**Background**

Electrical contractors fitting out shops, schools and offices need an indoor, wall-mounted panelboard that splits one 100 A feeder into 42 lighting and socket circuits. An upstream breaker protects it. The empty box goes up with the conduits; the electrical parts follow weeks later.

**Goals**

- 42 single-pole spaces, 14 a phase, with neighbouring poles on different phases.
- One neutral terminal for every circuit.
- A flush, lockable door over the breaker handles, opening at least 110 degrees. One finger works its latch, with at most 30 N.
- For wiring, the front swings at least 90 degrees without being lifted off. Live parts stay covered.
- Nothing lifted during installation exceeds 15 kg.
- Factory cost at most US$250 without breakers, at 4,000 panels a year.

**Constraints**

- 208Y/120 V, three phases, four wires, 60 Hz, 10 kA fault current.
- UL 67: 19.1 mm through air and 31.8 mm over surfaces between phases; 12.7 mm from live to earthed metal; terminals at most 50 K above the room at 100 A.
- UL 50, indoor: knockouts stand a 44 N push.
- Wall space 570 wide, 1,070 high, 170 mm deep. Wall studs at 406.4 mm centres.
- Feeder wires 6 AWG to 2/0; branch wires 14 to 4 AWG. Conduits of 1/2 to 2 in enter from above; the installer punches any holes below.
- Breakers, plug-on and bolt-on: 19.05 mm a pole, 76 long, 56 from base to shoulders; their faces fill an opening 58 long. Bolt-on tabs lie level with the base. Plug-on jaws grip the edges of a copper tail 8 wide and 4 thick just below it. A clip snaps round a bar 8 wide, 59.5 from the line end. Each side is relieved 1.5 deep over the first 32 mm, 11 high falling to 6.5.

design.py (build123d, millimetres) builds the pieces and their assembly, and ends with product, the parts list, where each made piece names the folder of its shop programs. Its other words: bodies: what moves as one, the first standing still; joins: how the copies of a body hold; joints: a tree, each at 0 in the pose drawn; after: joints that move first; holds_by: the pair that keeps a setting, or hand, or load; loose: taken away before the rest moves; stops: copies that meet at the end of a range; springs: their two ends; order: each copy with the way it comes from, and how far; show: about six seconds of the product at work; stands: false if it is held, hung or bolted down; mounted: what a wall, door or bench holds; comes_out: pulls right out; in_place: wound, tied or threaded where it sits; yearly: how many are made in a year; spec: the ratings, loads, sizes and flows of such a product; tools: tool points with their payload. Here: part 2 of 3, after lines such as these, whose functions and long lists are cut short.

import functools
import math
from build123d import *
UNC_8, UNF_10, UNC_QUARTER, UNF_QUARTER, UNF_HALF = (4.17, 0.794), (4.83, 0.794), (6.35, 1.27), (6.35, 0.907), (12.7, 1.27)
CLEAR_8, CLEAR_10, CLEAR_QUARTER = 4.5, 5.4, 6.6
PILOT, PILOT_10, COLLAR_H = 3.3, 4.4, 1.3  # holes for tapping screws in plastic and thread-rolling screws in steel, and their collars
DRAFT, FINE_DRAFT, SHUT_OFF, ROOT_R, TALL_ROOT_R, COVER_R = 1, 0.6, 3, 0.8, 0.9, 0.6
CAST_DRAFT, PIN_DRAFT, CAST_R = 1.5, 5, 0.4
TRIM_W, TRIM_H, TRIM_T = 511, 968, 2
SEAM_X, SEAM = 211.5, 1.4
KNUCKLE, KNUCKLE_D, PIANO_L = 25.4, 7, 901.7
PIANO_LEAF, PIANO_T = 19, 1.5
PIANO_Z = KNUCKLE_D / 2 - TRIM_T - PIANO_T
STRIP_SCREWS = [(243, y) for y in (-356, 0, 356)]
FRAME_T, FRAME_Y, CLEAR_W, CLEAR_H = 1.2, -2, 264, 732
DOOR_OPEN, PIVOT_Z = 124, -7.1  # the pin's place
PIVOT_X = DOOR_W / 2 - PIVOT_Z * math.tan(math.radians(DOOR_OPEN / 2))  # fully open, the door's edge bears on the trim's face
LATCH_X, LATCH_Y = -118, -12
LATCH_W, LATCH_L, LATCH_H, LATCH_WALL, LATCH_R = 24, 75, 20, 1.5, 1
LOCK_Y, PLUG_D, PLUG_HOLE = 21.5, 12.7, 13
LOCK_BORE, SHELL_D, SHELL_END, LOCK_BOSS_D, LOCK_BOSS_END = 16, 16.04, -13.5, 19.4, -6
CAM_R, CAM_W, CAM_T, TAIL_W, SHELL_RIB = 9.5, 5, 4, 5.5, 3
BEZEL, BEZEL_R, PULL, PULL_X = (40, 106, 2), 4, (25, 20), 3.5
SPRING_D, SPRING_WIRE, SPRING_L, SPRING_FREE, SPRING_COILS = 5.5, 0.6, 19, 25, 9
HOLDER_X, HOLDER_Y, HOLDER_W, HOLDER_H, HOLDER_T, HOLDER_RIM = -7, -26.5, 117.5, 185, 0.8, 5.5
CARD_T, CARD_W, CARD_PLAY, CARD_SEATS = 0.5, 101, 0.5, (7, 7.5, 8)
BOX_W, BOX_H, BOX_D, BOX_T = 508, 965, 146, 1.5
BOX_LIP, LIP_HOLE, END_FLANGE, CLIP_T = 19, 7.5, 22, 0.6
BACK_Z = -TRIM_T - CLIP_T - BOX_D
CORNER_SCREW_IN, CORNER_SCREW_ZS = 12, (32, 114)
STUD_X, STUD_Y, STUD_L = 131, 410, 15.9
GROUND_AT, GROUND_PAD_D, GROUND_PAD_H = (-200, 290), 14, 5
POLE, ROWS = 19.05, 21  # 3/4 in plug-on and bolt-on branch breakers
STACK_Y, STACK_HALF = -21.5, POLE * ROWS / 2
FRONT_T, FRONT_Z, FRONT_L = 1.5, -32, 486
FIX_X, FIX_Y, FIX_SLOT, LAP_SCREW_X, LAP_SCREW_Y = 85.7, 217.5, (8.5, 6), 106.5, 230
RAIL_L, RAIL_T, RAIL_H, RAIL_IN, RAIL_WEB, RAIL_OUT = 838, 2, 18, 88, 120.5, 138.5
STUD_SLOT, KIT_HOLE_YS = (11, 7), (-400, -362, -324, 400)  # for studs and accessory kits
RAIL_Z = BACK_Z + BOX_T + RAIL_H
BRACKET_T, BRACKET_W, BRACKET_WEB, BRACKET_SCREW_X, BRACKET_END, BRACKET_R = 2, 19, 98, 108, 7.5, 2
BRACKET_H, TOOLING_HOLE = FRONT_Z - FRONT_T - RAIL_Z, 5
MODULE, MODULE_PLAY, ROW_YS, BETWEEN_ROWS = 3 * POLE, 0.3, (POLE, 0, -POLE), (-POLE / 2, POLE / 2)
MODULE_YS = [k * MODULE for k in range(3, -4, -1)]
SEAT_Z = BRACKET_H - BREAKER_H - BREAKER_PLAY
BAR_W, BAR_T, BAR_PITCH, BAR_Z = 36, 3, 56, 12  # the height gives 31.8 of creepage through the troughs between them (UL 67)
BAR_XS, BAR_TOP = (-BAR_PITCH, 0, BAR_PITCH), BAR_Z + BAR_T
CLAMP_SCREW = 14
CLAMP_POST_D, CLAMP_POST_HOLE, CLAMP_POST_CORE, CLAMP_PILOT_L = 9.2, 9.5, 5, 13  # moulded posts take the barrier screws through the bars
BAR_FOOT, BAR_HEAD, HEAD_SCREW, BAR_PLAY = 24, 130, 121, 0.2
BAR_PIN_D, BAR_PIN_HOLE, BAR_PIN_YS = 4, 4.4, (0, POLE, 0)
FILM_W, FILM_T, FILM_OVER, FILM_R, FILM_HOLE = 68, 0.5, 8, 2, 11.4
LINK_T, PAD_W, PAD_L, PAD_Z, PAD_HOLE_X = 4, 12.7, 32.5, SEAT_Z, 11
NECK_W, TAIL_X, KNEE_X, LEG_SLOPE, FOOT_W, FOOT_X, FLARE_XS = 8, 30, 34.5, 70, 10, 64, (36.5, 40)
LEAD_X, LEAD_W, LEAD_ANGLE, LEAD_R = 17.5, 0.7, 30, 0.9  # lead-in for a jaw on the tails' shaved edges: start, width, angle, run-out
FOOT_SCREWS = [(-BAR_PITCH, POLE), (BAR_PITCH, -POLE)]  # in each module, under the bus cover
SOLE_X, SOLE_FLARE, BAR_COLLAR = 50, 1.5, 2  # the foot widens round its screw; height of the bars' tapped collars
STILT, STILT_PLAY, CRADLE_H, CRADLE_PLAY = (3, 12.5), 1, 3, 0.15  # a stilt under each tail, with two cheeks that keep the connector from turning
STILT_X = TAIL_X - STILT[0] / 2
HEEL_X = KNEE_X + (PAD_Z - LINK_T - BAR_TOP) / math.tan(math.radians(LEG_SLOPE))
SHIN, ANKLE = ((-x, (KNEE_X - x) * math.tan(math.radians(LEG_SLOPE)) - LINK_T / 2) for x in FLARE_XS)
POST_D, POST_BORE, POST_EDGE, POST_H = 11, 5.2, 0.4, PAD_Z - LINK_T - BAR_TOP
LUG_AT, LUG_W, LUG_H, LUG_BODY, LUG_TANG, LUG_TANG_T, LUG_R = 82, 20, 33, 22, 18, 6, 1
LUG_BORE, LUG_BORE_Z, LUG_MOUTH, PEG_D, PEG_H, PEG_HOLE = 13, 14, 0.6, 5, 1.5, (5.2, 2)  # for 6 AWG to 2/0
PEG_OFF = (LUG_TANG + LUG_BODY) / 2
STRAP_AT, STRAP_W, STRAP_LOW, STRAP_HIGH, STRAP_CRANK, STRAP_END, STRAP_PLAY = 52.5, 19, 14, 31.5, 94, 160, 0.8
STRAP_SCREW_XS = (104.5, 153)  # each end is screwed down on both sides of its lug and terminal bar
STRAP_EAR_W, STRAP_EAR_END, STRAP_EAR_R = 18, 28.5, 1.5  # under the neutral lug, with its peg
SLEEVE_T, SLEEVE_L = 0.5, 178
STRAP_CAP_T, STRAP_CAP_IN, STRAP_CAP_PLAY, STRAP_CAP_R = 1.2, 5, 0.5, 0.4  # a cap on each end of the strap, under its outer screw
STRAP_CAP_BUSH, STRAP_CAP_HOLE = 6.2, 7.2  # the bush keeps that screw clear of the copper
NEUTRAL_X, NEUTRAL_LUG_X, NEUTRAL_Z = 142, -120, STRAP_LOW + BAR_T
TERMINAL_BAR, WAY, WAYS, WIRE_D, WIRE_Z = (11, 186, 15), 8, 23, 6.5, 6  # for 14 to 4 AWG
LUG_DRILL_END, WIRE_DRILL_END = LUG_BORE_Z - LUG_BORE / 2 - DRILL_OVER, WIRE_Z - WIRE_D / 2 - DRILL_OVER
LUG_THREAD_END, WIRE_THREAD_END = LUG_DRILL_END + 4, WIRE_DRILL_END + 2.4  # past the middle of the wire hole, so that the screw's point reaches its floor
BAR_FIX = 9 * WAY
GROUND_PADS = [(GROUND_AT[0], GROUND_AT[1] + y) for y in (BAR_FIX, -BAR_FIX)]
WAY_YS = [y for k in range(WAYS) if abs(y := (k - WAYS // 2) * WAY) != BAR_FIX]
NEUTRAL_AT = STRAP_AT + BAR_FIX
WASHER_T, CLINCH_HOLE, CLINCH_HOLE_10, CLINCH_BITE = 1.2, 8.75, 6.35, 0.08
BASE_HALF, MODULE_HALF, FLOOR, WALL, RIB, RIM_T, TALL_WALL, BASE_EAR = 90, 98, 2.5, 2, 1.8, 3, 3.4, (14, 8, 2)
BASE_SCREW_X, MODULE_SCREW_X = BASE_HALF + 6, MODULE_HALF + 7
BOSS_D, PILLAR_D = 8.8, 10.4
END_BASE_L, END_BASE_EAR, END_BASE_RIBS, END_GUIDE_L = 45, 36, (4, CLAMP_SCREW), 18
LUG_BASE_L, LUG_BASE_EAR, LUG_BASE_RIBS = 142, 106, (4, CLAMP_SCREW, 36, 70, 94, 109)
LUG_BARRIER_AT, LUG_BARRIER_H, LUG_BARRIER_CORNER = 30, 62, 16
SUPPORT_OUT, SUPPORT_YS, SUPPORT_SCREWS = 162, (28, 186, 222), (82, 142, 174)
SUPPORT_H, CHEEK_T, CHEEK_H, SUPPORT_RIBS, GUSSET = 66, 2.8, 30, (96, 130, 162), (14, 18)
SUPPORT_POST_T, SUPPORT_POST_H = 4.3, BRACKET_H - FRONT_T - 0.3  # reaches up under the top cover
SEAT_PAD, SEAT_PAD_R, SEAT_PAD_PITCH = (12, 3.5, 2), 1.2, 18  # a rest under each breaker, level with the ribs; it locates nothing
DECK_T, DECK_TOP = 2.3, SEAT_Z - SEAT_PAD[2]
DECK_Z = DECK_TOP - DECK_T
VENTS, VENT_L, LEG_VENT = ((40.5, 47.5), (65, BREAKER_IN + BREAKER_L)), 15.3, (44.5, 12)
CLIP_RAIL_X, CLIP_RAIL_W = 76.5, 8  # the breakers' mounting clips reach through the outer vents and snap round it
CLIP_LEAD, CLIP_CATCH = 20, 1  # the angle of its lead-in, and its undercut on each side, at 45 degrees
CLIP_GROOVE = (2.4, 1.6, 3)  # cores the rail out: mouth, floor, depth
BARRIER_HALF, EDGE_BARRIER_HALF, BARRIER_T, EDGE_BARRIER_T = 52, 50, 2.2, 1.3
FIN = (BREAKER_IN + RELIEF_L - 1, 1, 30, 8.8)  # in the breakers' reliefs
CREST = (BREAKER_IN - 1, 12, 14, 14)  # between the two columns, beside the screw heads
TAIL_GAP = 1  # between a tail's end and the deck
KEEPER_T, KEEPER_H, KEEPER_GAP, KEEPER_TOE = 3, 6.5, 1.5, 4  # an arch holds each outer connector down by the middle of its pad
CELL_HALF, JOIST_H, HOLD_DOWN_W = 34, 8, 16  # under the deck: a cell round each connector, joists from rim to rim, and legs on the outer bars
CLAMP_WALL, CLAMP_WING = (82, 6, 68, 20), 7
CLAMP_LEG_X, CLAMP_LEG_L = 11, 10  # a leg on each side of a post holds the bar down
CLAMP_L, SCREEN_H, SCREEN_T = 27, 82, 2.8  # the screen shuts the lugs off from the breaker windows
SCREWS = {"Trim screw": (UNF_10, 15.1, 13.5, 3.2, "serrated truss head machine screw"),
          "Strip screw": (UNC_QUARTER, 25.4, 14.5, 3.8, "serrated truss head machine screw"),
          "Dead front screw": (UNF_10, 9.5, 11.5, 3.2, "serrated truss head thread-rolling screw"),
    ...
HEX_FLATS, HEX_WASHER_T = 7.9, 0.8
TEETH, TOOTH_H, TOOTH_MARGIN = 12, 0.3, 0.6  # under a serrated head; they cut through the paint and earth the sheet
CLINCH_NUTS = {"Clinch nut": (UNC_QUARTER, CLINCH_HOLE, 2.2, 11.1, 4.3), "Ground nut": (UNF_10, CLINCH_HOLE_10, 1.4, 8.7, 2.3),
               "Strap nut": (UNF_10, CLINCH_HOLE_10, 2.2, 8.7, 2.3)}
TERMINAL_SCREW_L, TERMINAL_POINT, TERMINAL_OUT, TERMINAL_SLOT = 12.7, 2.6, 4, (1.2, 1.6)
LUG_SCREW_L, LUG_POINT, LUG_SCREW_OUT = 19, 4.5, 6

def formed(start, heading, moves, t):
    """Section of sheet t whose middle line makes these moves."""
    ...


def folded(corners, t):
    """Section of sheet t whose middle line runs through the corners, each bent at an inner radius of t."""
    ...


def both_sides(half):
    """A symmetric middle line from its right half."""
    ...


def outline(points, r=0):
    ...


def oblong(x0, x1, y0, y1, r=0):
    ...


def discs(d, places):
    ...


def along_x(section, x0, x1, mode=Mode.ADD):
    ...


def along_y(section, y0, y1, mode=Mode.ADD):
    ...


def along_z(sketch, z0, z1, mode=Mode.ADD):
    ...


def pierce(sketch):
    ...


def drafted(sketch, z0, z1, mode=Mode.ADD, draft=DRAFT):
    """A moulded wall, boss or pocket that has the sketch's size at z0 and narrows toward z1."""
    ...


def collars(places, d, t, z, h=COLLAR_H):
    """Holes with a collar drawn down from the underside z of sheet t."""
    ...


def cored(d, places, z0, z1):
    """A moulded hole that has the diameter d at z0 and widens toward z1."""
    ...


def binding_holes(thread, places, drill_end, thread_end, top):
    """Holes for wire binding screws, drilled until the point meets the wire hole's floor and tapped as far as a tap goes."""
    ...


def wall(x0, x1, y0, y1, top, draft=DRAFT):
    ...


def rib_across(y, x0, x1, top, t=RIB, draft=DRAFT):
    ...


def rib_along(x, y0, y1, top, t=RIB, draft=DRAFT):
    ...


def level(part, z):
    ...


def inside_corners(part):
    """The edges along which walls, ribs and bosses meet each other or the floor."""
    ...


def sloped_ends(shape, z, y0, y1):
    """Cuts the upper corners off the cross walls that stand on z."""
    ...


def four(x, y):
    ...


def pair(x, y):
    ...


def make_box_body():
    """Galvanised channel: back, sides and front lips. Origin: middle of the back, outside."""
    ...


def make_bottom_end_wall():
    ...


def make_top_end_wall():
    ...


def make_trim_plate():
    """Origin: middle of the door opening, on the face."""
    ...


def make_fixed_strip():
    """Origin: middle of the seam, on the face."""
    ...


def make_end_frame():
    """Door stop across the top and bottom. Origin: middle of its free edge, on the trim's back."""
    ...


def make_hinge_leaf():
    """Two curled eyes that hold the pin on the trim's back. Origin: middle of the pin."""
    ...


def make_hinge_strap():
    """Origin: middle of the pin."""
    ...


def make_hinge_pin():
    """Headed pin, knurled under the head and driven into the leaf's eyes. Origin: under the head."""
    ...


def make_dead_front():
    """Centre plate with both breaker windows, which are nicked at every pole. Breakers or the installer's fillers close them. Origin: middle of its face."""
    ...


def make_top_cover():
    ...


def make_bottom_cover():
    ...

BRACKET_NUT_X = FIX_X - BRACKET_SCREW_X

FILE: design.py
BRACKET_LINE = [(BRACKET_END, BRACKET_T / 2), *((BRACKET_WEB - BRACKET_SCREW_X, z) for z in (BRACKET_T / 2, BRACKET_H - BRACKET_T / 2)),
                (BRACKET_NUT_X - BRACKET_END, BRACKET_H - BRACKET_T / 2)]


def make_bracket():
    """Z post between rail and dead front. Origin: under the screw in its foot."""
    half = BRACKET_W / 2
    with BuildPart() as bracket:
        along_y(folded(BRACKET_LINE, BRACKET_T), -half, half)
        along_z(oblong(BRACKET_NUT_X - BRACKET_END, BRACKET_END, -half, half, BRACKET_R), 0, BRACKET_H, Mode.INTERSECT)
        pierce(discs(CLEAR_10, [(0, 0)]))
        collars([(BRACKET_NUT_X, 0)], PILOT_10, BRACKET_T, BRACKET_H - BRACKET_T)
        along_x(discs(TOOLING_HOLE, [(0, BRACKET_H / 2)]), BRACKET_NUT_X, 0, Mode.SUBTRACT)
    return bracket.part


# ---------------------------------------------------------------- interior: rails and mouldings

RAIL_LINE = [(RAIL_IN, -RAIL_T / 2), (RAIL_WEB, -RAIL_T / 2), (RAIL_WEB, RAIL_T / 2 - RAIL_H), (RAIL_OUT, RAIL_T / 2 - RAIL_H)]
EAR_YS = [STACK_HALF + LUG_BASE_EAR, -STACK_HALF - END_BASE_EAR, *(STACK_HALF + y for y in SUPPORT_SCREWS)]
RAIL_HOLES = [(x, STACK_Y + y) for x, ys in ((BASE_SCREW_X, EAR_YS), (MODULE_SCREW_X, MODULE_YS), (BRACKET_SCREW_X, (FIX_Y, -FIX_Y))) for y in ys]
RAIL_HOLES += [(BASE_SCREW_X, y) for y in KIT_HOLE_YS]


def rail(side):
    """Z rail. Origin: the interior's middle, level with the rail's top."""
    with BuildPart() as part:
        along_y(folded([(side * x, z) for x, z in RAIL_LINE], RAIL_T), -RAIL_L / 2, RAIL_L / 2)
        collars([(side * x, y) for x, y in RAIL_HOLES], PILOT_10, RAIL_T, -RAIL_T)
        with BuildSketch():
            with Locations((side * STUD_X, STUD_Y), (side * STUD_X, -STUD_Y)):
                SlotOverall(*STUD_SLOT, rotation=90)
        extrude(amount=-RAIL_H, mode=Mode.SUBTRACT)
    return part.part


def make_left_rail():
    return rail(-1)


def make_right_rail():
    return rail(1)


def eared_plate(half, y0, y1, ear_y, t, draft=DRAFT):
    reach, ear_half, r = BASE_EAR
    wall(-half, half, y0, y1, t, draft)
    drafted(oblong(-half - reach, half + reach, ear_y - ear_half, ear_y + ear_half, r), 0, t, draft=draft)


def tray(half, y0, y1, rims_end, bars_end, rib_ys, ear_y):
    """Floor with two ears, rims that carry the deck, a pair of walls for each bar and ribs that hold the bars off the floor."""
    edge = BAR_W / 2 + BAR_PLAY + WALL / 2
    eared_plate(half, y0, y1, ear_y, FLOOR)
    for s in (-1, 1):
        wall(s * (half - RIM_T), s * half, y0, rims_end, DECK_Z)
        for x in BAR_XS:
            rib_along(x + s * edge, y0, bars_end, BAR_TOP, WALL)
    for x in BAR_XS:
        for y in rib_ys:
            rib_across(y, x - edge, x + edge, BAR_Z)


CLAMP_POSTS = [(x, CLAMP_SCREW) for x in BAR_XS]
LUG_BASE_SCREWS = [(x, HEAD_SCREW) for x in BAR_XS]


def bar_bosses(places):
    """They reach on below the floor, to shut in the tips of the live screws."""
    for z in (BAR_Z, -WALL):
        drafted(discs(BOSS_D, places), 0, z)


def blind_holes(places):
    with BuildPart() as holes:
        drafted(discs(PILOT, places), 0, BAR_Z, draft=-FINE_DRAFT)
        fillet(holes.edges().group_by(Axis.Z)[0], ROOT_R)
    return holes.part


def clamp_posts():
    """They rise through the bars up to the end barrier, so that its screws stay dead."""
    drafted(discs(CLAMP_POST_D, CLAMP_POSTS), 0, DECK_Z, draft=FINE_DRAFT)


def post_cores():
    """The hollows in the clamp posts, from below up to the screws' pilot holes."""
    with BuildPart() as cores:
        drafted(discs(CLAMP_POST_CORE, CLAMP_POSTS), 0, DECK_Z - CLAMP_PILOT_L, draft=FINE_DRAFT)
    return cores.part


STILTS = [p for y in ROW_YS for p in pair(STILT_X, y)]


def stilts(places, play=0):
    with BuildSketch() as plan:
        with Locations(*places):
            RectangleRounded(STILT[0] + 2 * play, STILT[1] + 2 * play, ROOT_R + play)
    return plan.sketch


def make_base_module():
    """Bus support for three rows, with a locating pin for each bar and two cradles for each connector. Origin: middle of its underside."""
    half, pillars = (MODULE - MODULE_PLAY) / 2, pair(MODULE_SCREW_X, 0)
    with BuildPart() as base:
        tray(MODULE_HALF, -half, half, half, half, BETWEEN_ROWS, 0)
        drafted(discs(BAR_PIN_D, list(zip(BAR_XS, BAR_PIN_YS))), FLOOR, BAR_TOP - BAR_PLAY, draft=FINE_DRAFT)
        fillet([edge for tip in level(base.part, BAR_TOP - BAR_PLAY) for edge in tip.edges()], ROOT_R)
        drafted(stilts(STILTS), FLOOR, PAD_Z - LINK_T + CRADLE_H, draft=FINE_DRAFT)
        drafted(discs(PILLAR_D, pillars), FLOOR, DECK_Z, draft=FINE_DRAFT)
        for x, y in pillars:
            rib_across(y, math.copysign(MODULE_HALF - RIM_T / 2, x), x, DECK_Z, WALL, FINE_DRAFT)
        cored(CLEAR_10, pillars, 0, DECK_Z)
        fillet(inside_corners(base.part), ROOT_R)
        with BuildSketch(mode=Mode.PRIVATE) as cradles:
            with Locations(*STILTS):
                Rectangle(2 * STILT[0], NECK_W + 2 * CRADLE_PLAY)
        drafted(cradles.sketch, PAD_Z - LINK_T, PAD_Z, Mode.SUBTRACT, -PIN_DRAFT)
    return base.part


def make_end_base():
    """Holds and closes off the bars' far ends. The guide walls stop short of the cross wall, and two ribs on it part the phases.
    Origin: the end of the pole stack, on its underside."""
    end, cores = BAR_FOOT + RIM_T, post_cores()
    with BuildPart() as base:
        tray(BASE_HALF, MODULE_PLAY, END_BASE_L, END_BASE_L, END_GUIDE_L, END_BASE_RIBS, END_BASE_EAR)
        rib_across(end, RIM_T / 2 - BASE_HALF, BASE_HALF - RIM_T / 2, DECK_Z, RIM_T)
        for x, _ in pair(BAR_PITCH / 2, 0):
            rib_along(x, FILM_OVER + 1, end, DECK_Z, RIM_T)
        clamp_posts()
        cored(CLEAR_10, pair(BASE_SCREW_X, END_BASE_EAR), 0, FLOOR)
        fillet(inside_corners(base.part), ROOT_R)
        add(cores, mode=Mode.SUBTRACT)
        cored(PILOT, CLAMP_POSTS, DECK_Z - CLAMP_PILOT_L, DECK_Z)
    return base.part


def strap_notch(width, floor, top):
    half = width / 2 + STRAP_PLAY
    along_x(outline([(STRAP_AT + s * (half + (z - floor) * math.tan(math.radians(DRAFT))), z) for s in (1, -1) for z in (floor, top)[::s]]),
            -BOX_W / 2, BOX_W / 2, Mode.SUBTRACT)


def make_lug_base():
    """Carries the main lugs between four barriers, which are notched for the neutral strap. Origin: as the end base's."""
    holes = [blind_holes(LUG_BASE_SCREWS), post_cores()]
    with BuildPart() as base:
        tray(BASE_HALF, MODULE_PLAY, LUG_BASE_L, CLAMP_L, LUG_BASE_L, LUG_BASE_RIBS, LUG_BASE_EAR)
        for k in (-3, -1, 1, 3):
            rib_along(k * BAR_PITCH / 2, LUG_BARRIER_AT, LUG_AT, STRAP_HIGH + BAR_T + SLEEVE_T, TALL_WALL)
            rib_along(k * BAR_PITCH / 2, STRAP_AT, LUG_BASE_L, LUG_BARRIER_H, TALL_WALL)
        chamfer(base.edges().group_by(Axis.Z)[-1].group_by(Axis.Y)[-1], LUG_BARRIER_CORNER)
        strap_notch(STRAP_W + 2 * SLEEVE_T, STRAP_HIGH - SLEEVE_T, LUG_BARRIER_H)
        bar_bosses(LUG_BASE_SCREWS)
        clamp_posts()
        cored(CLEAR_10, pair(BASE_SCREW_X, LUG_BASE_EAR), 0, FLOOR)
        fillet(inside_corners(base.part), TALL_ROOT_R)
        add(holes, mode=Mode.SUBTRACT)
        cored(PILOT, CLAMP_POSTS, DECK_Z - CLAMP_PILOT_L, DECK_Z)
    return base.part


def deck_openings():
    """A window over each connector for the breakers' jaws, vents over the outer bars and round the clip rails, and the screw holes."""
    with BuildSketch() as openings:
        for x, leg_row in FOOT_SCREWS:
            s = math.copysign(1, x)
            for k, (x0, x1) in enumerate(VENTS):
                with Locations(*[(s * (x0 + x1) / 2, y) for y in ROW_YS if k or y != leg_row]):
                    Rectangle(x1 - x0, VENT_L)
            with Locations((s * LEG_VENT[0] / 2, leg_row)):
                Rectangle(*LEG_VENT)
        with GridLocations(0, POLE, 1, 3):
            Rectangle(2 * (TAIL_X + TAIL_GAP), VENT_L)
        fillet(openings.vertices(), COVER_R)
        with Locations(*pair(MODULE_SCREW_X, 0)):
            Circle(CLEAR_10 / 2)
    return openings.sketch


def clip_rail(x):
    """Level with the seat, and widest on the parting face, so that the mould needs no slide."""
    half, top, (mouth, floor, deep) = CLIP_RAIL_W / 2, SEAT_Z - DECK_Z, CLIP_GROOVE
    side = [(half - CLIP_CATCH, -CLIP_CATCH), (half, 0), (half - top * math.tan(math.radians(CLIP_LEAD)), top), (mouth / 2, top), (floor / 2, top - deep)]
    return Pos(x, 0) * outline(both_sides(side))


def keeper_arches():
    """The room under both keepers. Each touches its pad with a toe only, which lengthens the creepage."""
    seat = SEAT_Z - DECK_Z
    with BuildPart() as arches:
        for _, y in FOOT_SCREWS:
            drafted(oblong(-KEEPER_T, KEEPER_T, y - PAD_W / 2 - TAIL_GAP, y + PAD_W / 2 + TAIL_GAP), 0, seat + KEEPER_GAP, draft=SHUT_OFF)
            drafted(oblong(-PAD_W, PAD_W, y - KEEPER_TOE / 2, y + KEEPER_TOE / 2), seat + KEEPER_GAP, seat, Mode.SUBTRACT, PIN_DRAFT)
    return arches.part


def make_bus_cover():
    """Seat for three rows of breakers, with both clip rails. The connectors come up through it, level with the seat, between phase barriers
    that reach from the film into the breakers' reliefs. Origin: middle of the deck's underside."""
    half, joist, film = (MODULE - MODULE_PLAY) / 2, MODULE_HALF - RIM_T + BAR_PLAY, BAR_TOP + FILM_T - DECK_Z
    edge, seat, arches = half - EDGE_BARRIER_T / 2, SEAT_Z - DECK_Z, keeper_arches()
    walls = [*((y, BARRIER_T, BARRIER_HALF) for y in BETWEEN_ROWS), *((s * edge, EDGE_BARRIER_T, EDGE_BARRIER_HALF) for s in (-1, 1))]
    with BuildPart() as cover:
        eared_plate(MODULE_HALF, -half, half, 0, DECK_T, FINE_DRAFT)
        for shape in (CREST, FIN):
            for y, t, _ in walls:
                rib_across(y, -shape[0], shape[0], seat + shape[3], t, FINE_DRAFT)
            sloped_ends(shape, seat, -MODULE, MODULE)
        for y, t, reach in walls:
            for x0, x1, z in ((-reach, reach, seat), *((s * VENTS[1][0], s * MODULE_HALF, seat) for s in (-1, 1)),
                              (-joist, joist, -JOIST_H), (-CELL_HALF, CELL_HALF, film)):
                rib_across(y, x0, x1, z, t, FINE_DRAFT)
        for x, leg_row in FOOT_SCREWS:
            rib_along(math.copysign(CELL_HALF - RIB / 2, x), leg_row / 2, math.copysign(edge, -leg_row), film, RIB, FINE_DRAFT)
            for y in BETWEEN_ROWS:
                rib_across(y, x - HOLD_DOWN_W / 2, x + HOLD_DOWN_W / 2, BAR_TOP - DECK_Z, BARRIER_T, FINE_DRAFT)
        with BuildSketch(mode=Mode.PRIVATE) as pads:
            with GridLocations(2 * BAR_PITCH, SEAT_PAD_PITCH, 2, 3):
                RectangleRounded(*SEAT_PAD[:2], SEAT_PAD_R)
        drafted(pads.sketch, DECK_T, seat, draft=PIN_DRAFT)
        roots = inside_corners(cover.part).filter_by_position(Axis.X, COVER_R - joist, joist - COVER_R)
        fillet([root for z in (0, DECK_T) for root in roots.filter_by_position(Axis.Z, z - 0.01, z + 0.01)], COVER_R)
        for z in (DECK_T + COVER_R, -COVER_R):
            drafted(deck_openings(), 0, z, Mode.SUBTRACT, -DRAFT)
        for x, _ in pair(CLIP_RAIL_X, 0):
            along_y(clip_rail(x), -edge, edge)
        for s in (-1, 1):
            rib_along(0, s * POLE / 2, s * edge, seat + KEEPER_H, KEEPER_T)
        add(arches, mode=Mode.SUBTRACT)
    return cover.part


def make_end_barrier():
    """Clamps the three bars at each end of the stack and screens what lies beyond. Origin: the end of the stack, on the plate's underside."""
    half, _, _, high = CLAMP_WALL
    with BuildPart() as barrier:
        wall(-BASE_HALF, BASE_HALF, MODULE_PLAY, CLAMP_L, DECK_T, FINE_DRAFT)
        wall(-MODULE_HALF, MODULE_HALF, MODULE_PLAY, CLAMP_WING, DECK_T, FINE_DRAFT)
        wall(-half, half, MODULE_PLAY, FLOOR, DECK_T + high, FINE_DRAFT)
        sloped_ends(CLAMP_WALL, DECK_T, 0, CLAMP_L)
        wall(-BASE_HALF, BASE_HALF, CLAMP_L - SCREEN_T, CLAMP_L, SCREEN_H - DECK_Z, FINE_DRAFT)
        for x, _ in pair(BAR_PITCH / 2, 0):
            rib_along(x, WALL / 2, CLAMP_L - WALL / 2, high, WALL, FINE_DRAFT)
        for x in (x + s * CLAMP_LEG_X for x in BAR_XS for s in (-1, 1)):
            rib_along(x, CLAMP_SCREW - CLAMP_LEG_L / 2, CLAMP_SCREW + CLAMP_LEG_L / 2, BAR_TOP - DECK_Z, WALL, FINE_DRAFT)
        cored(CLEAR_8, CLAMP_POSTS, 0, DECK_T)
        fillet(inside_corners(barrier.part), ROOT_R)
    return barrier.part


@functools.cache
def make_right_neutral_support():
    """Ribbed tray that holds a neutral bar and the strap's end clear of the rail; two cheeks screen the neutral lug. Origin: as the lug base's."""
    (y0, y1, y2), (_, ear_half, ear_r), t = SUPPORT_YS, BASE_EAR, CHEEK_T
    inner, outer = (s * (LUG_W / 2 + BAR_PLAY) - NEUTRAL_LUG_X for s in (-1, 1))
    back, boss, strap_bosses = inner - t, [(NEUTRAL_X, NEUTRAL_AT + BAR_FIX)], [(x, STRAP_AT) for x in STRAP_SCREW_XS]
    sleepers = [STRAP_AT + s * (STRAP_W / 2 - RIB) for s in (-1, 1)]
    with BuildPart() as support:
        wall(back, SUPPORT_OUT, y0, y1, FLOOR)
        wall(outer, SUPPORT_OUT, y0, y2, FLOOR)
        wall(back, inner, y0, y1, CHEEK_H)
        wall(outer, outer + t, y0, y2, CHEEK_H)
        wall(SUPPORT_OUT - WALL, SUPPORT_OUT, y0, y2, NEUTRAL_Z)
        strap_notch(STRAP_W, STRAP_LOW, CHEEK_H)
        drafted(discs(BOSS_D, strap_bosses), 0, STRAP_LOW)
        wall(back, SUPPORT_OUT, y0, y0 + TALL_WALL, SUPPORT_H)
        wall(outer, SUPPORT_OUT, y2 - SUPPORT_POST_T, y2, SUPPORT_POST_H)
        wall(outer, outer + SUPPORT_POST_T, y1, y2, SUPPORT_POST_H)
        for y in SUPPORT_RIBS:
            rib_across(y, back + WALL / 2, SUPPORT_OUT - WALL / 2, NEUTRAL_Z)
        for y in sleepers:
            rib_across(y, back + WALL / 2, SUPPORT_OUT - WALL / 2, STRAP_LOW)
        rib_along(STRAP_SCREW_XS[1], *sleepers, STRAP_LOW)
        rib_along(-NEUTRAL_LUG_X, sleepers[1], SUPPORT_RIBS[0], STRAP_LOW)
        for y in SUPPORT_SCREWS:
            drafted(oblong(BASE_HALF + BAR_PLAY, inner, y - ear_half - WALL, y + ear_half + WALL, ear_r), 0, FLOOR)
        drafted(discs(BOSS_D, boss), FLOOR, NEUTRAL_Z)
        rib_across(boss[0][1], outer + WALL / 2, SUPPORT_OUT - WALL / 2, NEUTRAL_Z)
        for y in (y + s * (ear_half - RIB / 2) for y in SUPPORT_SCREWS for s in (-1, 1)):
            with BuildPart() as gusset:
                rib_across(y, back - GUSSET[0], back + WALL / 2, GUSSET[1])
                chamfer(gusset.edges().group_by(Axis.Z)[-1].sort_by(Axis.X)[0], GUSSET[0])
        fillet(inside_corners(support.part), TALL_ROOT_R)
        cored(PILOT, boss + strap_bosses, FLOOR, NEUTRAL_Z)
        cored(CLEAR_10, [(BASE_SCREW_X, y) for y in SUPPORT_SCREWS], 0, FLOOR)
    return support.part


def make_left_neutral_support():
    right = make_right_neutral_support()
    with BuildPart() as support:
        mirror(right, Plane.YZ)
    return support.part


def make_strap_cap():
    """Insulates one end of the neutral strap; its bush keeps the screw dead. Origin: the screw's axis, on the strap's top."""
    half, end, foot = STRAP_W / 2, STRAP_END - STRAP_SCREW_XS[1] + STRAP_CAP_PLAY, STRAP_CAP_PLAY - BAR_T
    edge = half + STRAP_CAP_PLAY
    with BuildPart() as cap:
        drafted(oblong(-STRAP_CAP_IN, end + STRAP_CAP_T + STRAP_CAP_PLAY, -edge, edge), 0, STRAP_CAP_T)
        drafted(oblong(end, end + STRAP_CAP_T, -half, half), 0, foot)
        drafted(discs(STRAP_CAP_BUSH, [(0, 0)]), 0, foot)
        fillet(inside_corners(cap.part), STRAP_CAP_R)
        cored(CLEAR_8, [(0, 0)], -BAR_T, STRAP_CAP_T)
    return cap.part


FILM_SLOTS = [(x, y + row) for y in MODULE_YS for x, row in STILTS]


def make_bus_insulator():
    """Film between the middle bar and the connectors that cross it. Origin: middle of its underside."""
    with BuildPart() as film:
        with BuildSketch():
            RectangleRounded(FILM_W, 2 * (STACK_HALF + FILM_OVER), FILM_R)
            with Locations(*[(0, y) for y in MODULE_YS]):
                Circle(FILM_HOLE / 2, mode=Mode.SUBTRACT)
        extrude(amount=FILM_T)
        pierce(stilts(FILM_SLOTS, STILT_PLAY))
    return film.part


# ---------------------------------------------------------------- interior: conductors

BAR_ENDS, BAR_PEG_Y = (-STACK_HALF - BAR_FOOT, STACK_HALF + BAR_HEAD), STACK_HALF + LUG_AT + PEG_OFF


def bar_holes(centre):
    """The places of the plain holes along a bar, by diameter."""
    return {BAR_PIN_HOLE: [y + BAR_PIN_YS[1 if centre else 0] for y in MODULE_YS], CLINCH_HOLE: [STACK_HALF + LUG_AT],
            CLAMP_POST_HOLE: [-STACK_HALF - CLAMP_SCREW, STACK_HALF + CLAMP_SCREW], CLEAR_8: [STACK_HALF + HEAD_SCREW]}


def bar_taps(centre):
    """The places of the connectors' screws. One outer bar serves both sides, so it is tapped for either."""
    return MODULE_YS if centre else [y + row for y in MODULE_YS for _, row in FOOT_SCREWS]


def lug_peg(x, y):
    """A half-sheared peg keeps a lug from turning."""
    peg = discs(PEG_D, [(x, y)])
    along_z(peg, BAR_T, BAR_T + PEG_H)
    along_z(peg, 0, PEG_H, Mode.SUBTRACT)


def bus_bar(centre):
    """Origin: the middle of the pole stack, on the bar's underside."""
    # Tinned under the lug and in a stripe under the connectors, between margins of bare copper
    with BuildPart() as bar:
        along_z(oblong(-BAR_W / 2, BAR_W / 2, *BAR_ENDS), 0, BAR_T)
        for d, ys in bar_holes(centre).items():
            pierce(discs(d, [(0, y) for y in ys]))
        lug_peg(0, BAR_PEG_Y)
        collars([(0, y) for y in bar_taps(centre)], UNF_10[0], BAR_T, 0, BAR_COLLAR)
    return bar.part


def make_outer_bus_bar():
    return bus_bar(centre=False)


def make_centre_bus_bar():
    return bus_bar(centre=True)


SOLE = [(SOLE_FLARE - SOLE_X, FOOT_W / 2), (-SOLE_X, PAD_W / 2), (-FOOT_X, PAD_W / 2)]


def connector_line(leg):
    """Flat pad with a tail at each end, whose edges the jaw of a plug-on breaker straddles; leg: one tail runs on down to an outer bar."""
    top, foot = -LINK_T / 2, BAR_TOP + LINK_T / 2 - PAD_Z
    return [(-FOOT_X, foot), (-HEEL_X, foot), (-KNEE_X, top), (TAIL_X, top)] if leg else pair(TAIL_X, top)


def lead_ins():
    """The mouths of the four lead-ins. They run out past the tail's end, or over the knee."""
    with BuildSketch() as mouths:
        with Locations(*four((LEAD_X + FLARE_XS[0]) / 2, NECK_W / 2 - LEAD_W + LEAD_R)):
            SlotCenterToCenter(FLARE_XS[0] - LEAD_X, 2 * LEAD_R)
    return mouths.sketch


def connector(leg):
    """Feeds a left and a right breaker. Origin: middle of the pad's face."""
    line, sole = connector_line(leg), BAR_TOP - PAD_Z
    with BuildPart() as link:
        along_y(folded(line, LINK_T), -NECK_W / 2, NECK_W / 2)
        along_z(oblong(-PAD_L / 2, PAD_L / 2, -PAD_W / 2, PAD_W / 2, LINK_T / 2), -LINK_T, 0)
        pierce(discs(UNF_10[0], pair(PAD_HOLE_X, 0)))  # for the screws of bolt-on breakers
        if leg:
            along_y(folded([*line[:2], ANKLE], LINK_T), -FOOT_W / 2, FOOT_W / 2)
            with BuildSketch(Pos(ANKLE[0], 0, ANKLE[1]) * Rot(0, -LEG_SLOPE, 0)):
                flare = math.dist(SHIN, ANKLE)
                Polygon((0, -FOOT_W / 2), (flare, -NECK_W / 2), (flare, NECK_W / 2), (0, FOOT_W / 2), align=None)
            extrude(amount=LINK_T / 2, both=True)
            along_z(outline([*SOLE, *((x, -y) for x, y in reversed(SOLE))]), sole, sole + LINK_T)
        pierce(discs(CLEAR_10, [(-BAR_PITCH if leg else 0, 0)]))
        drafted(lead_ins(), 0, -(LEAD_W + LEAD_R) / 2 / math.tan(math.radians(LEAD_ANGLE)), Mode.SUBTRACT, LEAD_ANGLE)
    return link.part


def make_outer_connector():
    return connector(True)


def make_centre_connector():
    return connector(False)


def make_connector_post():
    """Carries the current from the middle bar up to its connector. Origin: middle of its foot."""
    with BuildPart() as post:
        along_z(discs(POST_D, [(0, 0)]), 0, POST_H)
        chamfer(post.edges().filter_by(GeomType.CIRCLE), POST_EDGE)
        pierce(discs(POST_BORE, [(0, 0)]))
    return post.part


LUG_BACK = LUG_TANG / 2 + LUG_BODY
LUG_SECTION = [(-LUG_TANG / 2, 0), (LUG_BACK, 0), (LUG_BACK, LUG_H), (LUG_TANG / 2, LUG_H), (LUG_TANG / 2, LUG_TANG_T), (-LUG_TANG / 2, LUG_TANG_T)]


def lug_section():
    with BuildSketch() as section:
        Polygon(*LUG_SECTION, align=None)
        fillet(section.vertices(), LUG_R)
    return section.sketch

def make_lug():
    """Set-screw lug cut from an L section; the wire enters from +Y. Origin: under the hole in its tang."""
    with BuildPart() as lug:
        along_x(lug_section(), -LUG_W / 2, LUG_W / 2)
        along_y(discs(LUG_BORE, [(0, LUG_BORE_Z)]), 0, LUG_BACK, Mode.SUBTRACT)
        chamfer(lug.edges().filter_by(GeomType.CIRCLE).sort_by(Axis.Y)[-1], LUG_MOUTH)
        binding_holes(UNF_HALF, [(0, PEG_OFF)], LUG_DRILL_END, LUG_THREAD_END, LUG_H)
        along_z(discs(PEG_HOLE[0], [(0, PEG_OFF)]), 0, PEG_HOLE[1], Mode.SUBTRACT)
        pierce(discs(CLEAR_QUARTER, [(0, 0)]))
    return lug.part


STRAP_LINE = both_sides([(STRAP_CRANK, STRAP_HIGH - STRAP_LOW + BAR_T / 2), (STRAP_CRANK, BAR_T / 2), (STRAP_END, BAR_T / 2)])


def make_neutral_strap():
    """Ties both neutral bars over the phase bars, and carries the neutral lug. Origin: middle, level with its ends' underside."""
    with BuildPart() as strap:
        along_y(folded(STRAP_LINE, BAR_T), -STRAP_W / 2, STRAP_W / 2)
        with BuildSketch(Pos(NEUTRAL_LUG_X, 0)) as ear:
            Rectangle(2 * STRAP_EAR_W, STRAP_W)
            Rectangle(STRAP_EAR_W, STRAP_EAR_END, align=(Align.CENTER, Align.MIN))
            fillet(ear.vertices().filter_by(lambda v: abs(v.X) < STRAP_EAR_W - 1), STRAP_EAR_R)
        extrude(amount=BAR_T)
        lug_peg(NEUTRAL_LUG_X, PEG_OFF)
        pierce(discs(CLINCH_HOLE, [(NEUTRAL_LUG_X, 0)]))
        pierce(discs(CLINCH_HOLE_10, pair(NEUTRAL_X, 0)))
        for d, x in zip((CLEAR_8, STRAP_CAP_HOLE), STRAP_SCREW_XS):
            pierce(discs(d, pair(x, 0)))
    return strap.part


def make_terminal_bar():
    """21-way bar, twice for the neutral and once for earth. Origin: middle of its underside."""
    w, _, h = TERMINAL_BAR
    with BuildPart() as bar:
        Box(*TERMINAL_BAR, align=(Align.CENTER, Align.CENTER, Align.MIN))
        along_x(discs(WIRE_D, [(y, WIRE_Z) for y in WAY_YS]), -w, w, Mode.SUBTRACT)
        binding_holes(UNF_QUARTER, [(0, y) for y in WAY_YS], WIRE_DRILL_END, WIRE_THREAD_END, h)
        pierce(discs(CLEAR_10, [(0, BAR_FIX), (0, -BAR_FIX)]))
    return bar.part


# ---------------------------------------------------------------- bought parts and the spring

def make_screw(name):
    """Domed or hexagon washer head, with a cross recess or with slot and square recess. Origin: under the head."""
    (d, _), length, head_d, head_h, kind = SCREWS[name]
    r, rim = head_d / 2, head_h * (0.25 if "truss" in kind else 0.55)
    with BuildPart() as screw:
        along_z(discs(d, [(0, 0)]), -length, 0)
        chamfer(screw.edges().sort_by(Axis.Z)[0], 0.5)
        if "hex" in kind:
            along_z(discs(head_d, [(0, 0)]), 0, HEX_WASHER_T)
            with BuildSketch():
                RegularPolygon(HEX_FLATS / 2, 6, major_radius=False)
            extrude(amount=head_h)
        else:
            with BuildSketch(Plane.XZ):
                with BuildLine():
                    Polyline((0, head_h), (0, 0), (r, 0), (r, rim))
                    RadiusArc((r, rim), (0, head_h), -(r ** 2 + (head_h - rim) ** 2) / (2 * (head_h - rim)))
                make_face()
            revolve(axis=Axis.Z)
        if "serrated" in kind:
            with BuildSketch():
                with PolarLocations((r + d / 2) / 2, TEETH):
                    Rectangle(r - d / 2 - 2 * TOOTH_MARGIN, d / 4)
            extrude(amount=TOOTH_H, mode=Mode.SUBTRACT)
        if "cross" in kind:
            for a, b in ((d / 2, d / 8), (d / 8, d / 2)):
                along_z(oblong(-a, a, -b, b), 0.3 * head_h, head_h, Mode.SUBTRACT)
        else:
            along_z(oblong(-head_d, head_d, -d / 8, d / 8), 0.5 * head_h, head_h, Mode.SUBTRACT)
            along_z(oblong(-0.3 * d, 0.3 * d, -0.3 * d, 0.3 * d), 0.2 * head_h, head_h, Mode.SUBTRACT)
    return screw.part


def make_tapping_screw(length):
    with BuildPart() as screw:
        profile = [(0, -length), (0.4, -length), (2.1, 3.36 - length), (2.1, 0), (4, 0), (4, 2), (2.6, 3.49), (0, 3.49)]
        revolve(Plane.XZ * outline(profile), Axis.Z)
        for a, b in ((2.1, 0.5), (0.5, 2.1)):
            along_z(oblong(-a, a, -b, b), 1.6, 4, Mode.SUBTRACT)
    return screw.part


def binding_shank(d, length, point):
    """Threaded shank with a round point that beds the wire on the floor of its hole."""
    r = d / 2
    with BuildSketch(mode=Mode.PRIVATE) as half:
        with BuildLine():
            Polyline((0, -length), (0, 0), (r, 0), (r, point - length))
            RadiusArc((r, point - length), (0, -length), (r ** 2 + point ** 2) / (2 * point))
        make_face()
    revolve(Plane.XZ * half.sketch, Axis.Z)


def make_terminal_screw():
    """Headless and slotted. Origin: middle of its top."""
    d, (slot, deep) = UNF_QUARTER[0], TERMINAL_SLOT
    with BuildPart() as screw:
        binding_shank(d, TERMINAL_SCREW_L, TERMINAL_POINT)
        chamfer(screw.edges().sort_by(Axis.Z)[-1], 0.5)
        along_z(oblong(-d, d, -slot / 2, slot / 2), -deep, 0, Mode.SUBTRACT)
    return screw.part


def make_lug_screw():
    """Socket set screw. Origin: middle of its top."""
    d = UNF_HALF[0]
    with BuildPart() as screw:
        binding_shank(d, LUG_SCREW_L, LUG_POINT)
        chamfer(screw.edges().sort_by(Axis.Z)[-1], 0.9)
        with BuildSketch():
            RegularPolygon(d / 4, 6, major_radius=False)
        extrude(amount=-d / 2, mode=Mode.SUBTRACT)
    return screw.part


def make_conical_washer(bore, outside):
    """As tightened."""
    with BuildPart() as washer:
        revolve(Plane.XZ * outline([(bore / 2, 0.1), (outside / 2 - 1, 0), (outside / 2, 0), (outside / 2, WASHER_T - 0.1), (bore / 2 + 1, WASHER_T), (bore / 2, WASHER_T)]), Axis.Z)
    return washer.part


def make_strap_sleeve():
    """As shrunk. Origin: middle of the strap's underside."""
    with BuildPart() as sleeve:
        with BuildSketch(Plane.YZ):
            with Locations((0, BAR_T / 2)):
                RectangleRounded(STRAP_W + 2 * SLEEVE_T, BAR_T + 2 * SLEEVE_T, SLEEVE_T)
                Rectangle(STRAP_W, BAR_T, mode=Mode.SUBTRACT)
        extrude(amount=SLEEVE_L / 2, both=True)
    return sleeve.part


def make_stud():
    # Its thin head, which is pressed flush into the sheet, is left off
    with BuildPart() as stud:
        along_z(discs(UNC_QUARTER[0], [(0, 0)]), 0, STUD_L)
        chamfer(stud.edges().sort_by(Axis.Z)[-1], 0.6)
        along_z(discs(UNC_QUARTER[0] + CLINCH_BITE, [(0, 0)]), 0, BOX_T)
    return stud.part


def make_flange_nut():
    with BuildPart() as nut:
        with BuildSketch():
            RegularPolygon(11.1 / 2, 6, major_radius=False)
        extrude(amount=6)
        revolve(Plane.XZ * outline([(0, 0), (7.3, 0), (7.3, 1), (5, 2), (0, 2)]), Axis.Z)
        pierce(discs(UNC_QUARTER[0], [(0, 0)]))
    return nut.part


def make_clinch_nut(thread, hole, shank, body_d, body_h):
    """Origin: on the sheet's underside; the shank goes up into it."""
    with BuildPart() as nut:
        along_z(discs(body_d, [(0, 0)]), -body_h, 0)
        along_z(discs(hole + CLINCH_BITE, [(0, 0)]), 0, shank)
        pierce(discs(thread[0], [(0, 0)]))
    return nut.part


def make_spring_nut():
    """U clip with a threaded barrel. Origin: the screw's axis, on the lip's front."""
    fold = BOX_W / 2 - BOX_LIP - STRIP_SCREWS[0][0]
    with BuildPart() as nut:
        along_y(formed((6.5, CLIP_T / 2), 180, [6.5 - fold, (180, (BOX_T + CLIP_T) / 2), 6.5 - fold], CLIP_T), -7, 7)
        along_z(discs(8.4, [(0, 0)]), -BOX_T - 6, -BOX_T)
        pierce(discs(UNC_QUARTER[0], [(0, 0)]))
        along_z(discs(LIP_HOLE, [(0, 0)]), 0, CLIP_T, Mode.SUBTRACT)
    return nut.part


def make_piano_leaf(side):
    """One leaf of the continuous hinge; the fixed one (side 1) carries the pin. Origin: middle of the pin."""
    r, bore, end = KNUCKLE_D / 2, KNUCKLE_D - 2 * PIANO_T, PIANO_L / 2
    spans = [(k * KNUCKLE - end + 0.25, min((k + 1) * KNUCKLE - end, end) - 0.25) for k in range(int(side < 0), math.ceil(PIANO_L / KNUCKLE), 2)]
    with BuildPart() as leaf:
        along_z(oblong(side * (r + 0.3), side * PIANO_LEAF, -end, end), -r, PIANO_T - r)
        with BuildSketch(mode=Mode.PRIVATE) as eye:
            Circle(r)
            add(oblong(0, side * (r + 1), -r, PIANO_T - r))
            if side < 0:
                Circle(bore / 2, mode=Mode.SUBTRACT)
        for y0, y1 in spans:
            along_y(eye.sketch, y0, y1)
        if side > 0:
            along_y(discs(bore - 0.1, [(0, 0)]), -end, end)
    return leaf.part


def make_lock_shell():
    """Origin: on its axis, level with the door's inner face."""
    face = TRIM_T + BEZEL[2]
    with BuildPart() as shell:
        along_z(discs(SHELL_D, [(0, 0)]), SHELL_END, face)
        along_z(discs(LOCK_BOSS_D - 1, [(0, 0)]), LOCK_BOSS_END - 1.5, LOCK_BOSS_END)
        along_z(oblong(-SHELL_RIB / 2, SHELL_RIB / 2, 0, SHELL_D / 2 + 1), LOCK_BOSS_END, LOCK_BOSS_END + SHELL_RIB)
        pierce(discs(PLUG_D + 0.1, [(0, 0)]))
        along_z(discs(PLUG_D + 1.6, [(0, 0)]), face - 1.6, face, Mode.SUBTRACT)
    return shell.part


def make_lock_plug():
    """Keyed plug with its cam, unlocked. Origin: as the shell's."""
    face, cam = TRIM_T + BEZEL[2], SHELL_END - 0.1
    with BuildPart() as plug:
        along_z(discs(PLUG_D, [(0, 0)]), -LATCH_H - 0.5, face)
        chamfer(plug.edges().sort_by(Axis.Z)[0], 0.5)
        along_z(discs(PLUG_D + 1.5, [(0, 0)]), face - 1.5, face)
        along_z(oblong(0, CAM_R, -CAM_W / 2, CAM_W / 2, 1), cam - CAM_T, cam)
        for z0, z1 in ((-10, face + 1), (-LATCH_H - 1, 3 - LATCH_H)):
            along_z(oblong(-4, 4, -0.9, 0.9), z0, z1, Mode.SUBTRACT)
    return plug.part


def make_latch_spring():
    with BuildPart() as spring:
        along_z(discs(SPRING_D, [(0, 0)]), 0, SPRING_L)
        pierce(discs(SPRING_D - 2 * SPRING_WIRE, [(0, 0)]))
    return spring.part


# ---------------------------------------------------------------- places

PANEL = Location((0, 0, TRIM_H / 2), (90, 0, 0))
BOX = PANEL * Pos(0, 0, BACK_Z)
STACK = PANEL * Pos(0, STACK_Y, RAIL_Z)
HALF_TURN = Rot(0, 0, 180)
HEAD, FOOT = STACK * Pos(0, STACK_HALF), STACK * HALF_TURN * Pos(0, STACK_HALF)
FRONT = PANEL * Pos(0, STACK_Y, FRONT_Z)
FRAME = PANEL * Pos(0, FRAME_Y, -TRIM_T)
PIANO = PANEL * Pos(SEAM_X, 0, PIANO_Z)
PIVOT = PANEL * Pos(PIVOT_X, 0, PIVOT_Z)
SWING = PIVOT * Rot(0, DOOR_OPEN, 0)
DOOR = SWING * Pos(-PIVOT_X, 0, -PIVOT_Z)
LATCH = DOOR * Pos(LATCH_X, LATCH_Y, -TRIM_T)
HOLDER = DOOR * Pos(HOLDER_X, HOLDER_Y, -TRIM_T)
CARDS = [HOLDER * Pos(0, seat - HOLDER_H / 2, -k * CARD_T) for k, seat in enumerate(CARD_SEATS)]
LUGS = [*(HEAD * Pos(x, LUG_AT, BAR_TOP) for x in BAR_XS), HEAD * Pos(NEUTRAL_LUG_X, STRAP_AT, NEUTRAL_Z)]
NEUTRALS = [HEAD * Pos(x, y, NEUTRAL_Z) for x, y in pair(NEUTRAL_X, NEUTRAL_AT)]
GROUND = BOX * Pos(*GROUND_AT, BOX_T + GROUND_PAD_H)
BAR_JOINTS = [*(place * Pos(0, -BAR_FIX) for place in (*NEUTRALS, GROUND)), GROUND * Pos(0, BAR_FIX)]
BRACKETS = [STACK * Pos(x, y) * Rot(0, 0, 180 * (x < 0)) for x, y in four(BRACKET_SCREW_X, FIX_Y)]
POST_JOINTS = [STACK * Pos(0, y, PAD_Z) for y in MODULE_YS]
FOOT_JOINTS = [STACK * Pos(x, y + row, BAR_TOP + LINK_T) for x, row in FOOT_SCREWS for y in MODULE_YS]
BUS_SCREWS = [*(HEAD * Pos(x, HEAD_SCREW, BAR_TOP) for x in BAR_XS), *(HEAD * Pos(*p, z) for x, z in zip(STRAP_SCREW_XS, (NEUTRAL_Z, NEUTRAL_Z + STRAP_CAP_T)) for p in pair(x, STRAP_AT))]
STRAP_CAPS = [HEAD * Pos(x, y, NEUTRAL_Z) * Rot(0, 0, 180 * (x < 0)) for x, y in pair(STRAP_SCREW_XS[1], STRAP_AT)]
EAR_SCREWS = [STACK * Pos(*p, FLOOR) for y in EAR_YS for p in pair(BASE_SCREW_X, y)]
CORNER_SCREWS = [BOX * Pos(x, y, z) * Rot(0, math.copysign(90, x), 0) for x, y in four(BOX_W / 2, BOX_H / 2 - CORNER_SCREW_IN) for z in CORNER_SCREW_ZS]

if __name__ == "__main__":
    screw = {name: make_screw(name) for name in SCREWS}
    nut = {name: make_clinch_nut(*sizes) for name, sizes in CLINCH_NUTS.items()}
    stud, flange_nut, spring_nut = make_stud(), make_flange_nut(), make_spring_nut()
    base_module, bus_cover, end_barrier, bracket = make_base_module(), make_bus_cover(), make_end_barrier(), make_bracket()
    outer_bar, outer_link, centre_link, post = make_outer_bus_bar(), make_outer_connector(), make_centre_connector(), make_connector_post()
    lug, lug_screw, terminal_bar, terminal_screw = make_lug(), make_lug_screw(), make_terminal_bar(), make_terminal_screw()
    bar_washer, link_washer, lug_washer = make_conical_washer(5.1, 9), make_conical_washer(5.1, 11), make_conical_washer(6.6, 14)
    short_screw, support_screw, strap_cap = make_tapping_screw(13), make_tapping_screw(25), make_strap_cap()
    end_frame, hinge_leaf, hinge_strap, hinge_pin = make_end_frame(), make_hinge_leaf(), make_hinge_strap(), make_hinge_pin()
    bar_h = TERMINAL_BAR[2]
    assembly = Compound(children=[
        BOX * make_box_body(),  # Box body-1
        BOX * Pos(0, -BOX_H / 2) * HALF_TURN * Rot(90, 0, 0) * make_bottom_end_wall(),  # Bottom end wall-1
        BOX * Pos(0, BOX_H / 2) * Rot(90, 0, 0) * make_top_end_wall(),  # Top end wall-1
        *[place * screw["Corner screw"] for place in CORNER_SCREWS],  # Corner screw
        *[BOX * Pos(x, y) * stud for x, y in four(STUD_X, STUD_Y)],  # Stud
        *[BOX * Pos(x, y, BOX_T + RAIL_T) * flange_nut for x, y in four(STUD_X, STUD_Y)],  # Flange nut
        *[BOX * Pos(x, y, BOX_D) * spring_nut for x, y in STRIP_SCREWS],  # Spring nut
        *[BOX * Pos(x, y, GROUND_PAD_H) * nut["Ground nut"] for x, y in GROUND_PADS],  # Ground nut
        PANEL * Pos(0, 0, RAIL_Z) * make_left_rail(),  # Left rail-1
        PANEL * Pos(0, 0, RAIL_Z) * make_right_rail(),  # Right rail-1
        *[STACK * Pos(0, y) * base_module for y in MODULE_YS],  # Base module
        HEAD * make_lug_base(),  # Lug base-1
        FOOT * make_end_base(),  # End base-1
        *[STACK * Pos(x, y, BAR_Z) * outer_bar for x, y in pair(BAR_PITCH, 0)],  # Outer bus bar
        STACK * Pos(0, 0, BAR_Z) * make_centre_bus_bar(),  # Centre bus bar-1
        STACK * Pos(0, 0, BAR_TOP) * make_bus_insulator(),  # Bus insulator-1
        *[STACK * turn * Pos(0, y + POLE, PAD_Z) * outer_link for turn in (Rot(), HALF_TURN) for y in MODULE_YS],  # Outer connector
        *[STACK * Pos(0, y, BAR_TOP) * post for y in MODULE_YS],  # Connector post
        *[STACK * Pos(0, y, PAD_Z) * centre_link for y in MODULE_YS],  # Centre connector
        *[place * link_washer for place in (*POST_JOINTS, *FOOT_JOINTS)],  # Connector washer
        *[place * Pos(0, 0, WASHER_T) * screw["Connector screw"] for place in POST_JOINTS],  # Connector screw
        *[place * Pos(0, 0, WASHER_T) * screw["Foot screw"] for place in FOOT_JOINTS],  # Foot screw
        *[STACK * Pos(0, y, DECK_Z) * bus_cover for y in MODULE_YS],  # Bus cover
        *[STACK * Pos(*p, DECK_TOP) * screw["Module screw"] for y in MODULE_YS for p in pair(MODULE_SCREW_X, y)],  # Module screw
        *[end * Pos(0, 0, DECK_Z) * end_barrier for end in (HEAD, FOOT)],  # End barrier
        *[end * Pos(*p, DECK_TOP) * short_screw for end in (HEAD, FOOT) for p in CLAMP_POSTS],  # Barrier screw
        *[place * short_screw for place in BUS_SCREWS],  # Bus screw
        HEAD * make_left_neutral_support(),  # Left neutral support-1
        HEAD * make_right_neutral_support(),  # Right neutral support-1
        HEAD * Pos(0, STRAP_AT, STRAP_LOW) * make_neutral_strap(),  # Neutral strap-1
        HEAD * Pos(0, STRAP_AT, STRAP_HIGH) * make_strap_sleeve(),  # Strap sleeve-1
        *[place * strap_cap for place in STRAP_CAPS],  # Strap cap
        *[HEAD * Pos(*p, STRAP_LOW) * nut["Strap nut"] for p in pair(NEUTRAL_X, STRAP_AT)],  # Strap nut
        *[place * lug for place in LUGS],  # Lug
        *[place * Pos(0, 0, -BAR_T) * nut["Clinch nut"] for place in LUGS],  # Clinch nut
        *[place * Pos(0, 0, LUG_TANG_T) * lug_washer for place in LUGS],  # Lug washer
        *[place * Pos(0, 0, LUG_TANG_T + WASHER_T) * screw["Lug bolt"] for place in LUGS],  # Lug bolt
        *[place * Pos(0, PEG_OFF, LUG_H + LUG_SCREW_OUT) * lug_screw for place in LUGS],  # Lug screw
        *[place * terminal_bar for place in (*NEUTRALS, GROUND)],  # Terminal bar
        *[place * Pos(0, y, bar_h + TERMINAL_OUT) * terminal_screw for place in (*NEUTRALS, GROUND) for y in WAY_YS],  # Terminal screw
        *[place * Pos(0, 0, bar_h) * bar_washer for place in BAR_JOINTS],  # Terminal bar washer
        *[place * Pos(0, 0, bar_h + WASHER_T) * screw["Terminal bar screw"] for place in BAR_JOINTS],  # Terminal bar screw
        *[place * Pos(0, BAR_FIX, bar_h) * support_screw for place in NEUTRALS],  # Support screw
        *[place * bracket for place in BRACKETS],  # Bracket
        *[place * screw["Rail screw"] for place in (*EAR_SCREWS, *(b * Pos(0, 0, BRACKET_T) for b in BRACKETS))],  # Rail screw
        FRONT * make_dead_front(),  # Dead front-1
        FRONT * Pos(0, FRONT_L / 2) * make_top_cover(),  # Top cover-1
        FRONT * HALF_TURN * Pos(0, FRONT_L / 2) * make_bottom_cover(),  # Bottom cover-1
        *[FRONT * Pos(x, y) * screw["Dead front screw"] for x, y in four(LAP_SCREW_X, LAP_SCREW_Y) + four(FIX_X, FIX_Y)],  # Dead front screw
        PANEL * make_trim_plate(),  # Trim plate-1
        PANEL * Pos(SEAM_X, 0) * make_fixed_strip(),  # Fixed strip-1
        PIANO * make_piano_leaf(1),  # Trim hinge fixed leaf-1
        PIANO * make_piano_leaf(-1),  # Trim hinge moving leaf-1
        *[PANEL * Pos(x, y) * screw["Strip screw"] for x, y in STRIP_SCREWS],  # Strip screw
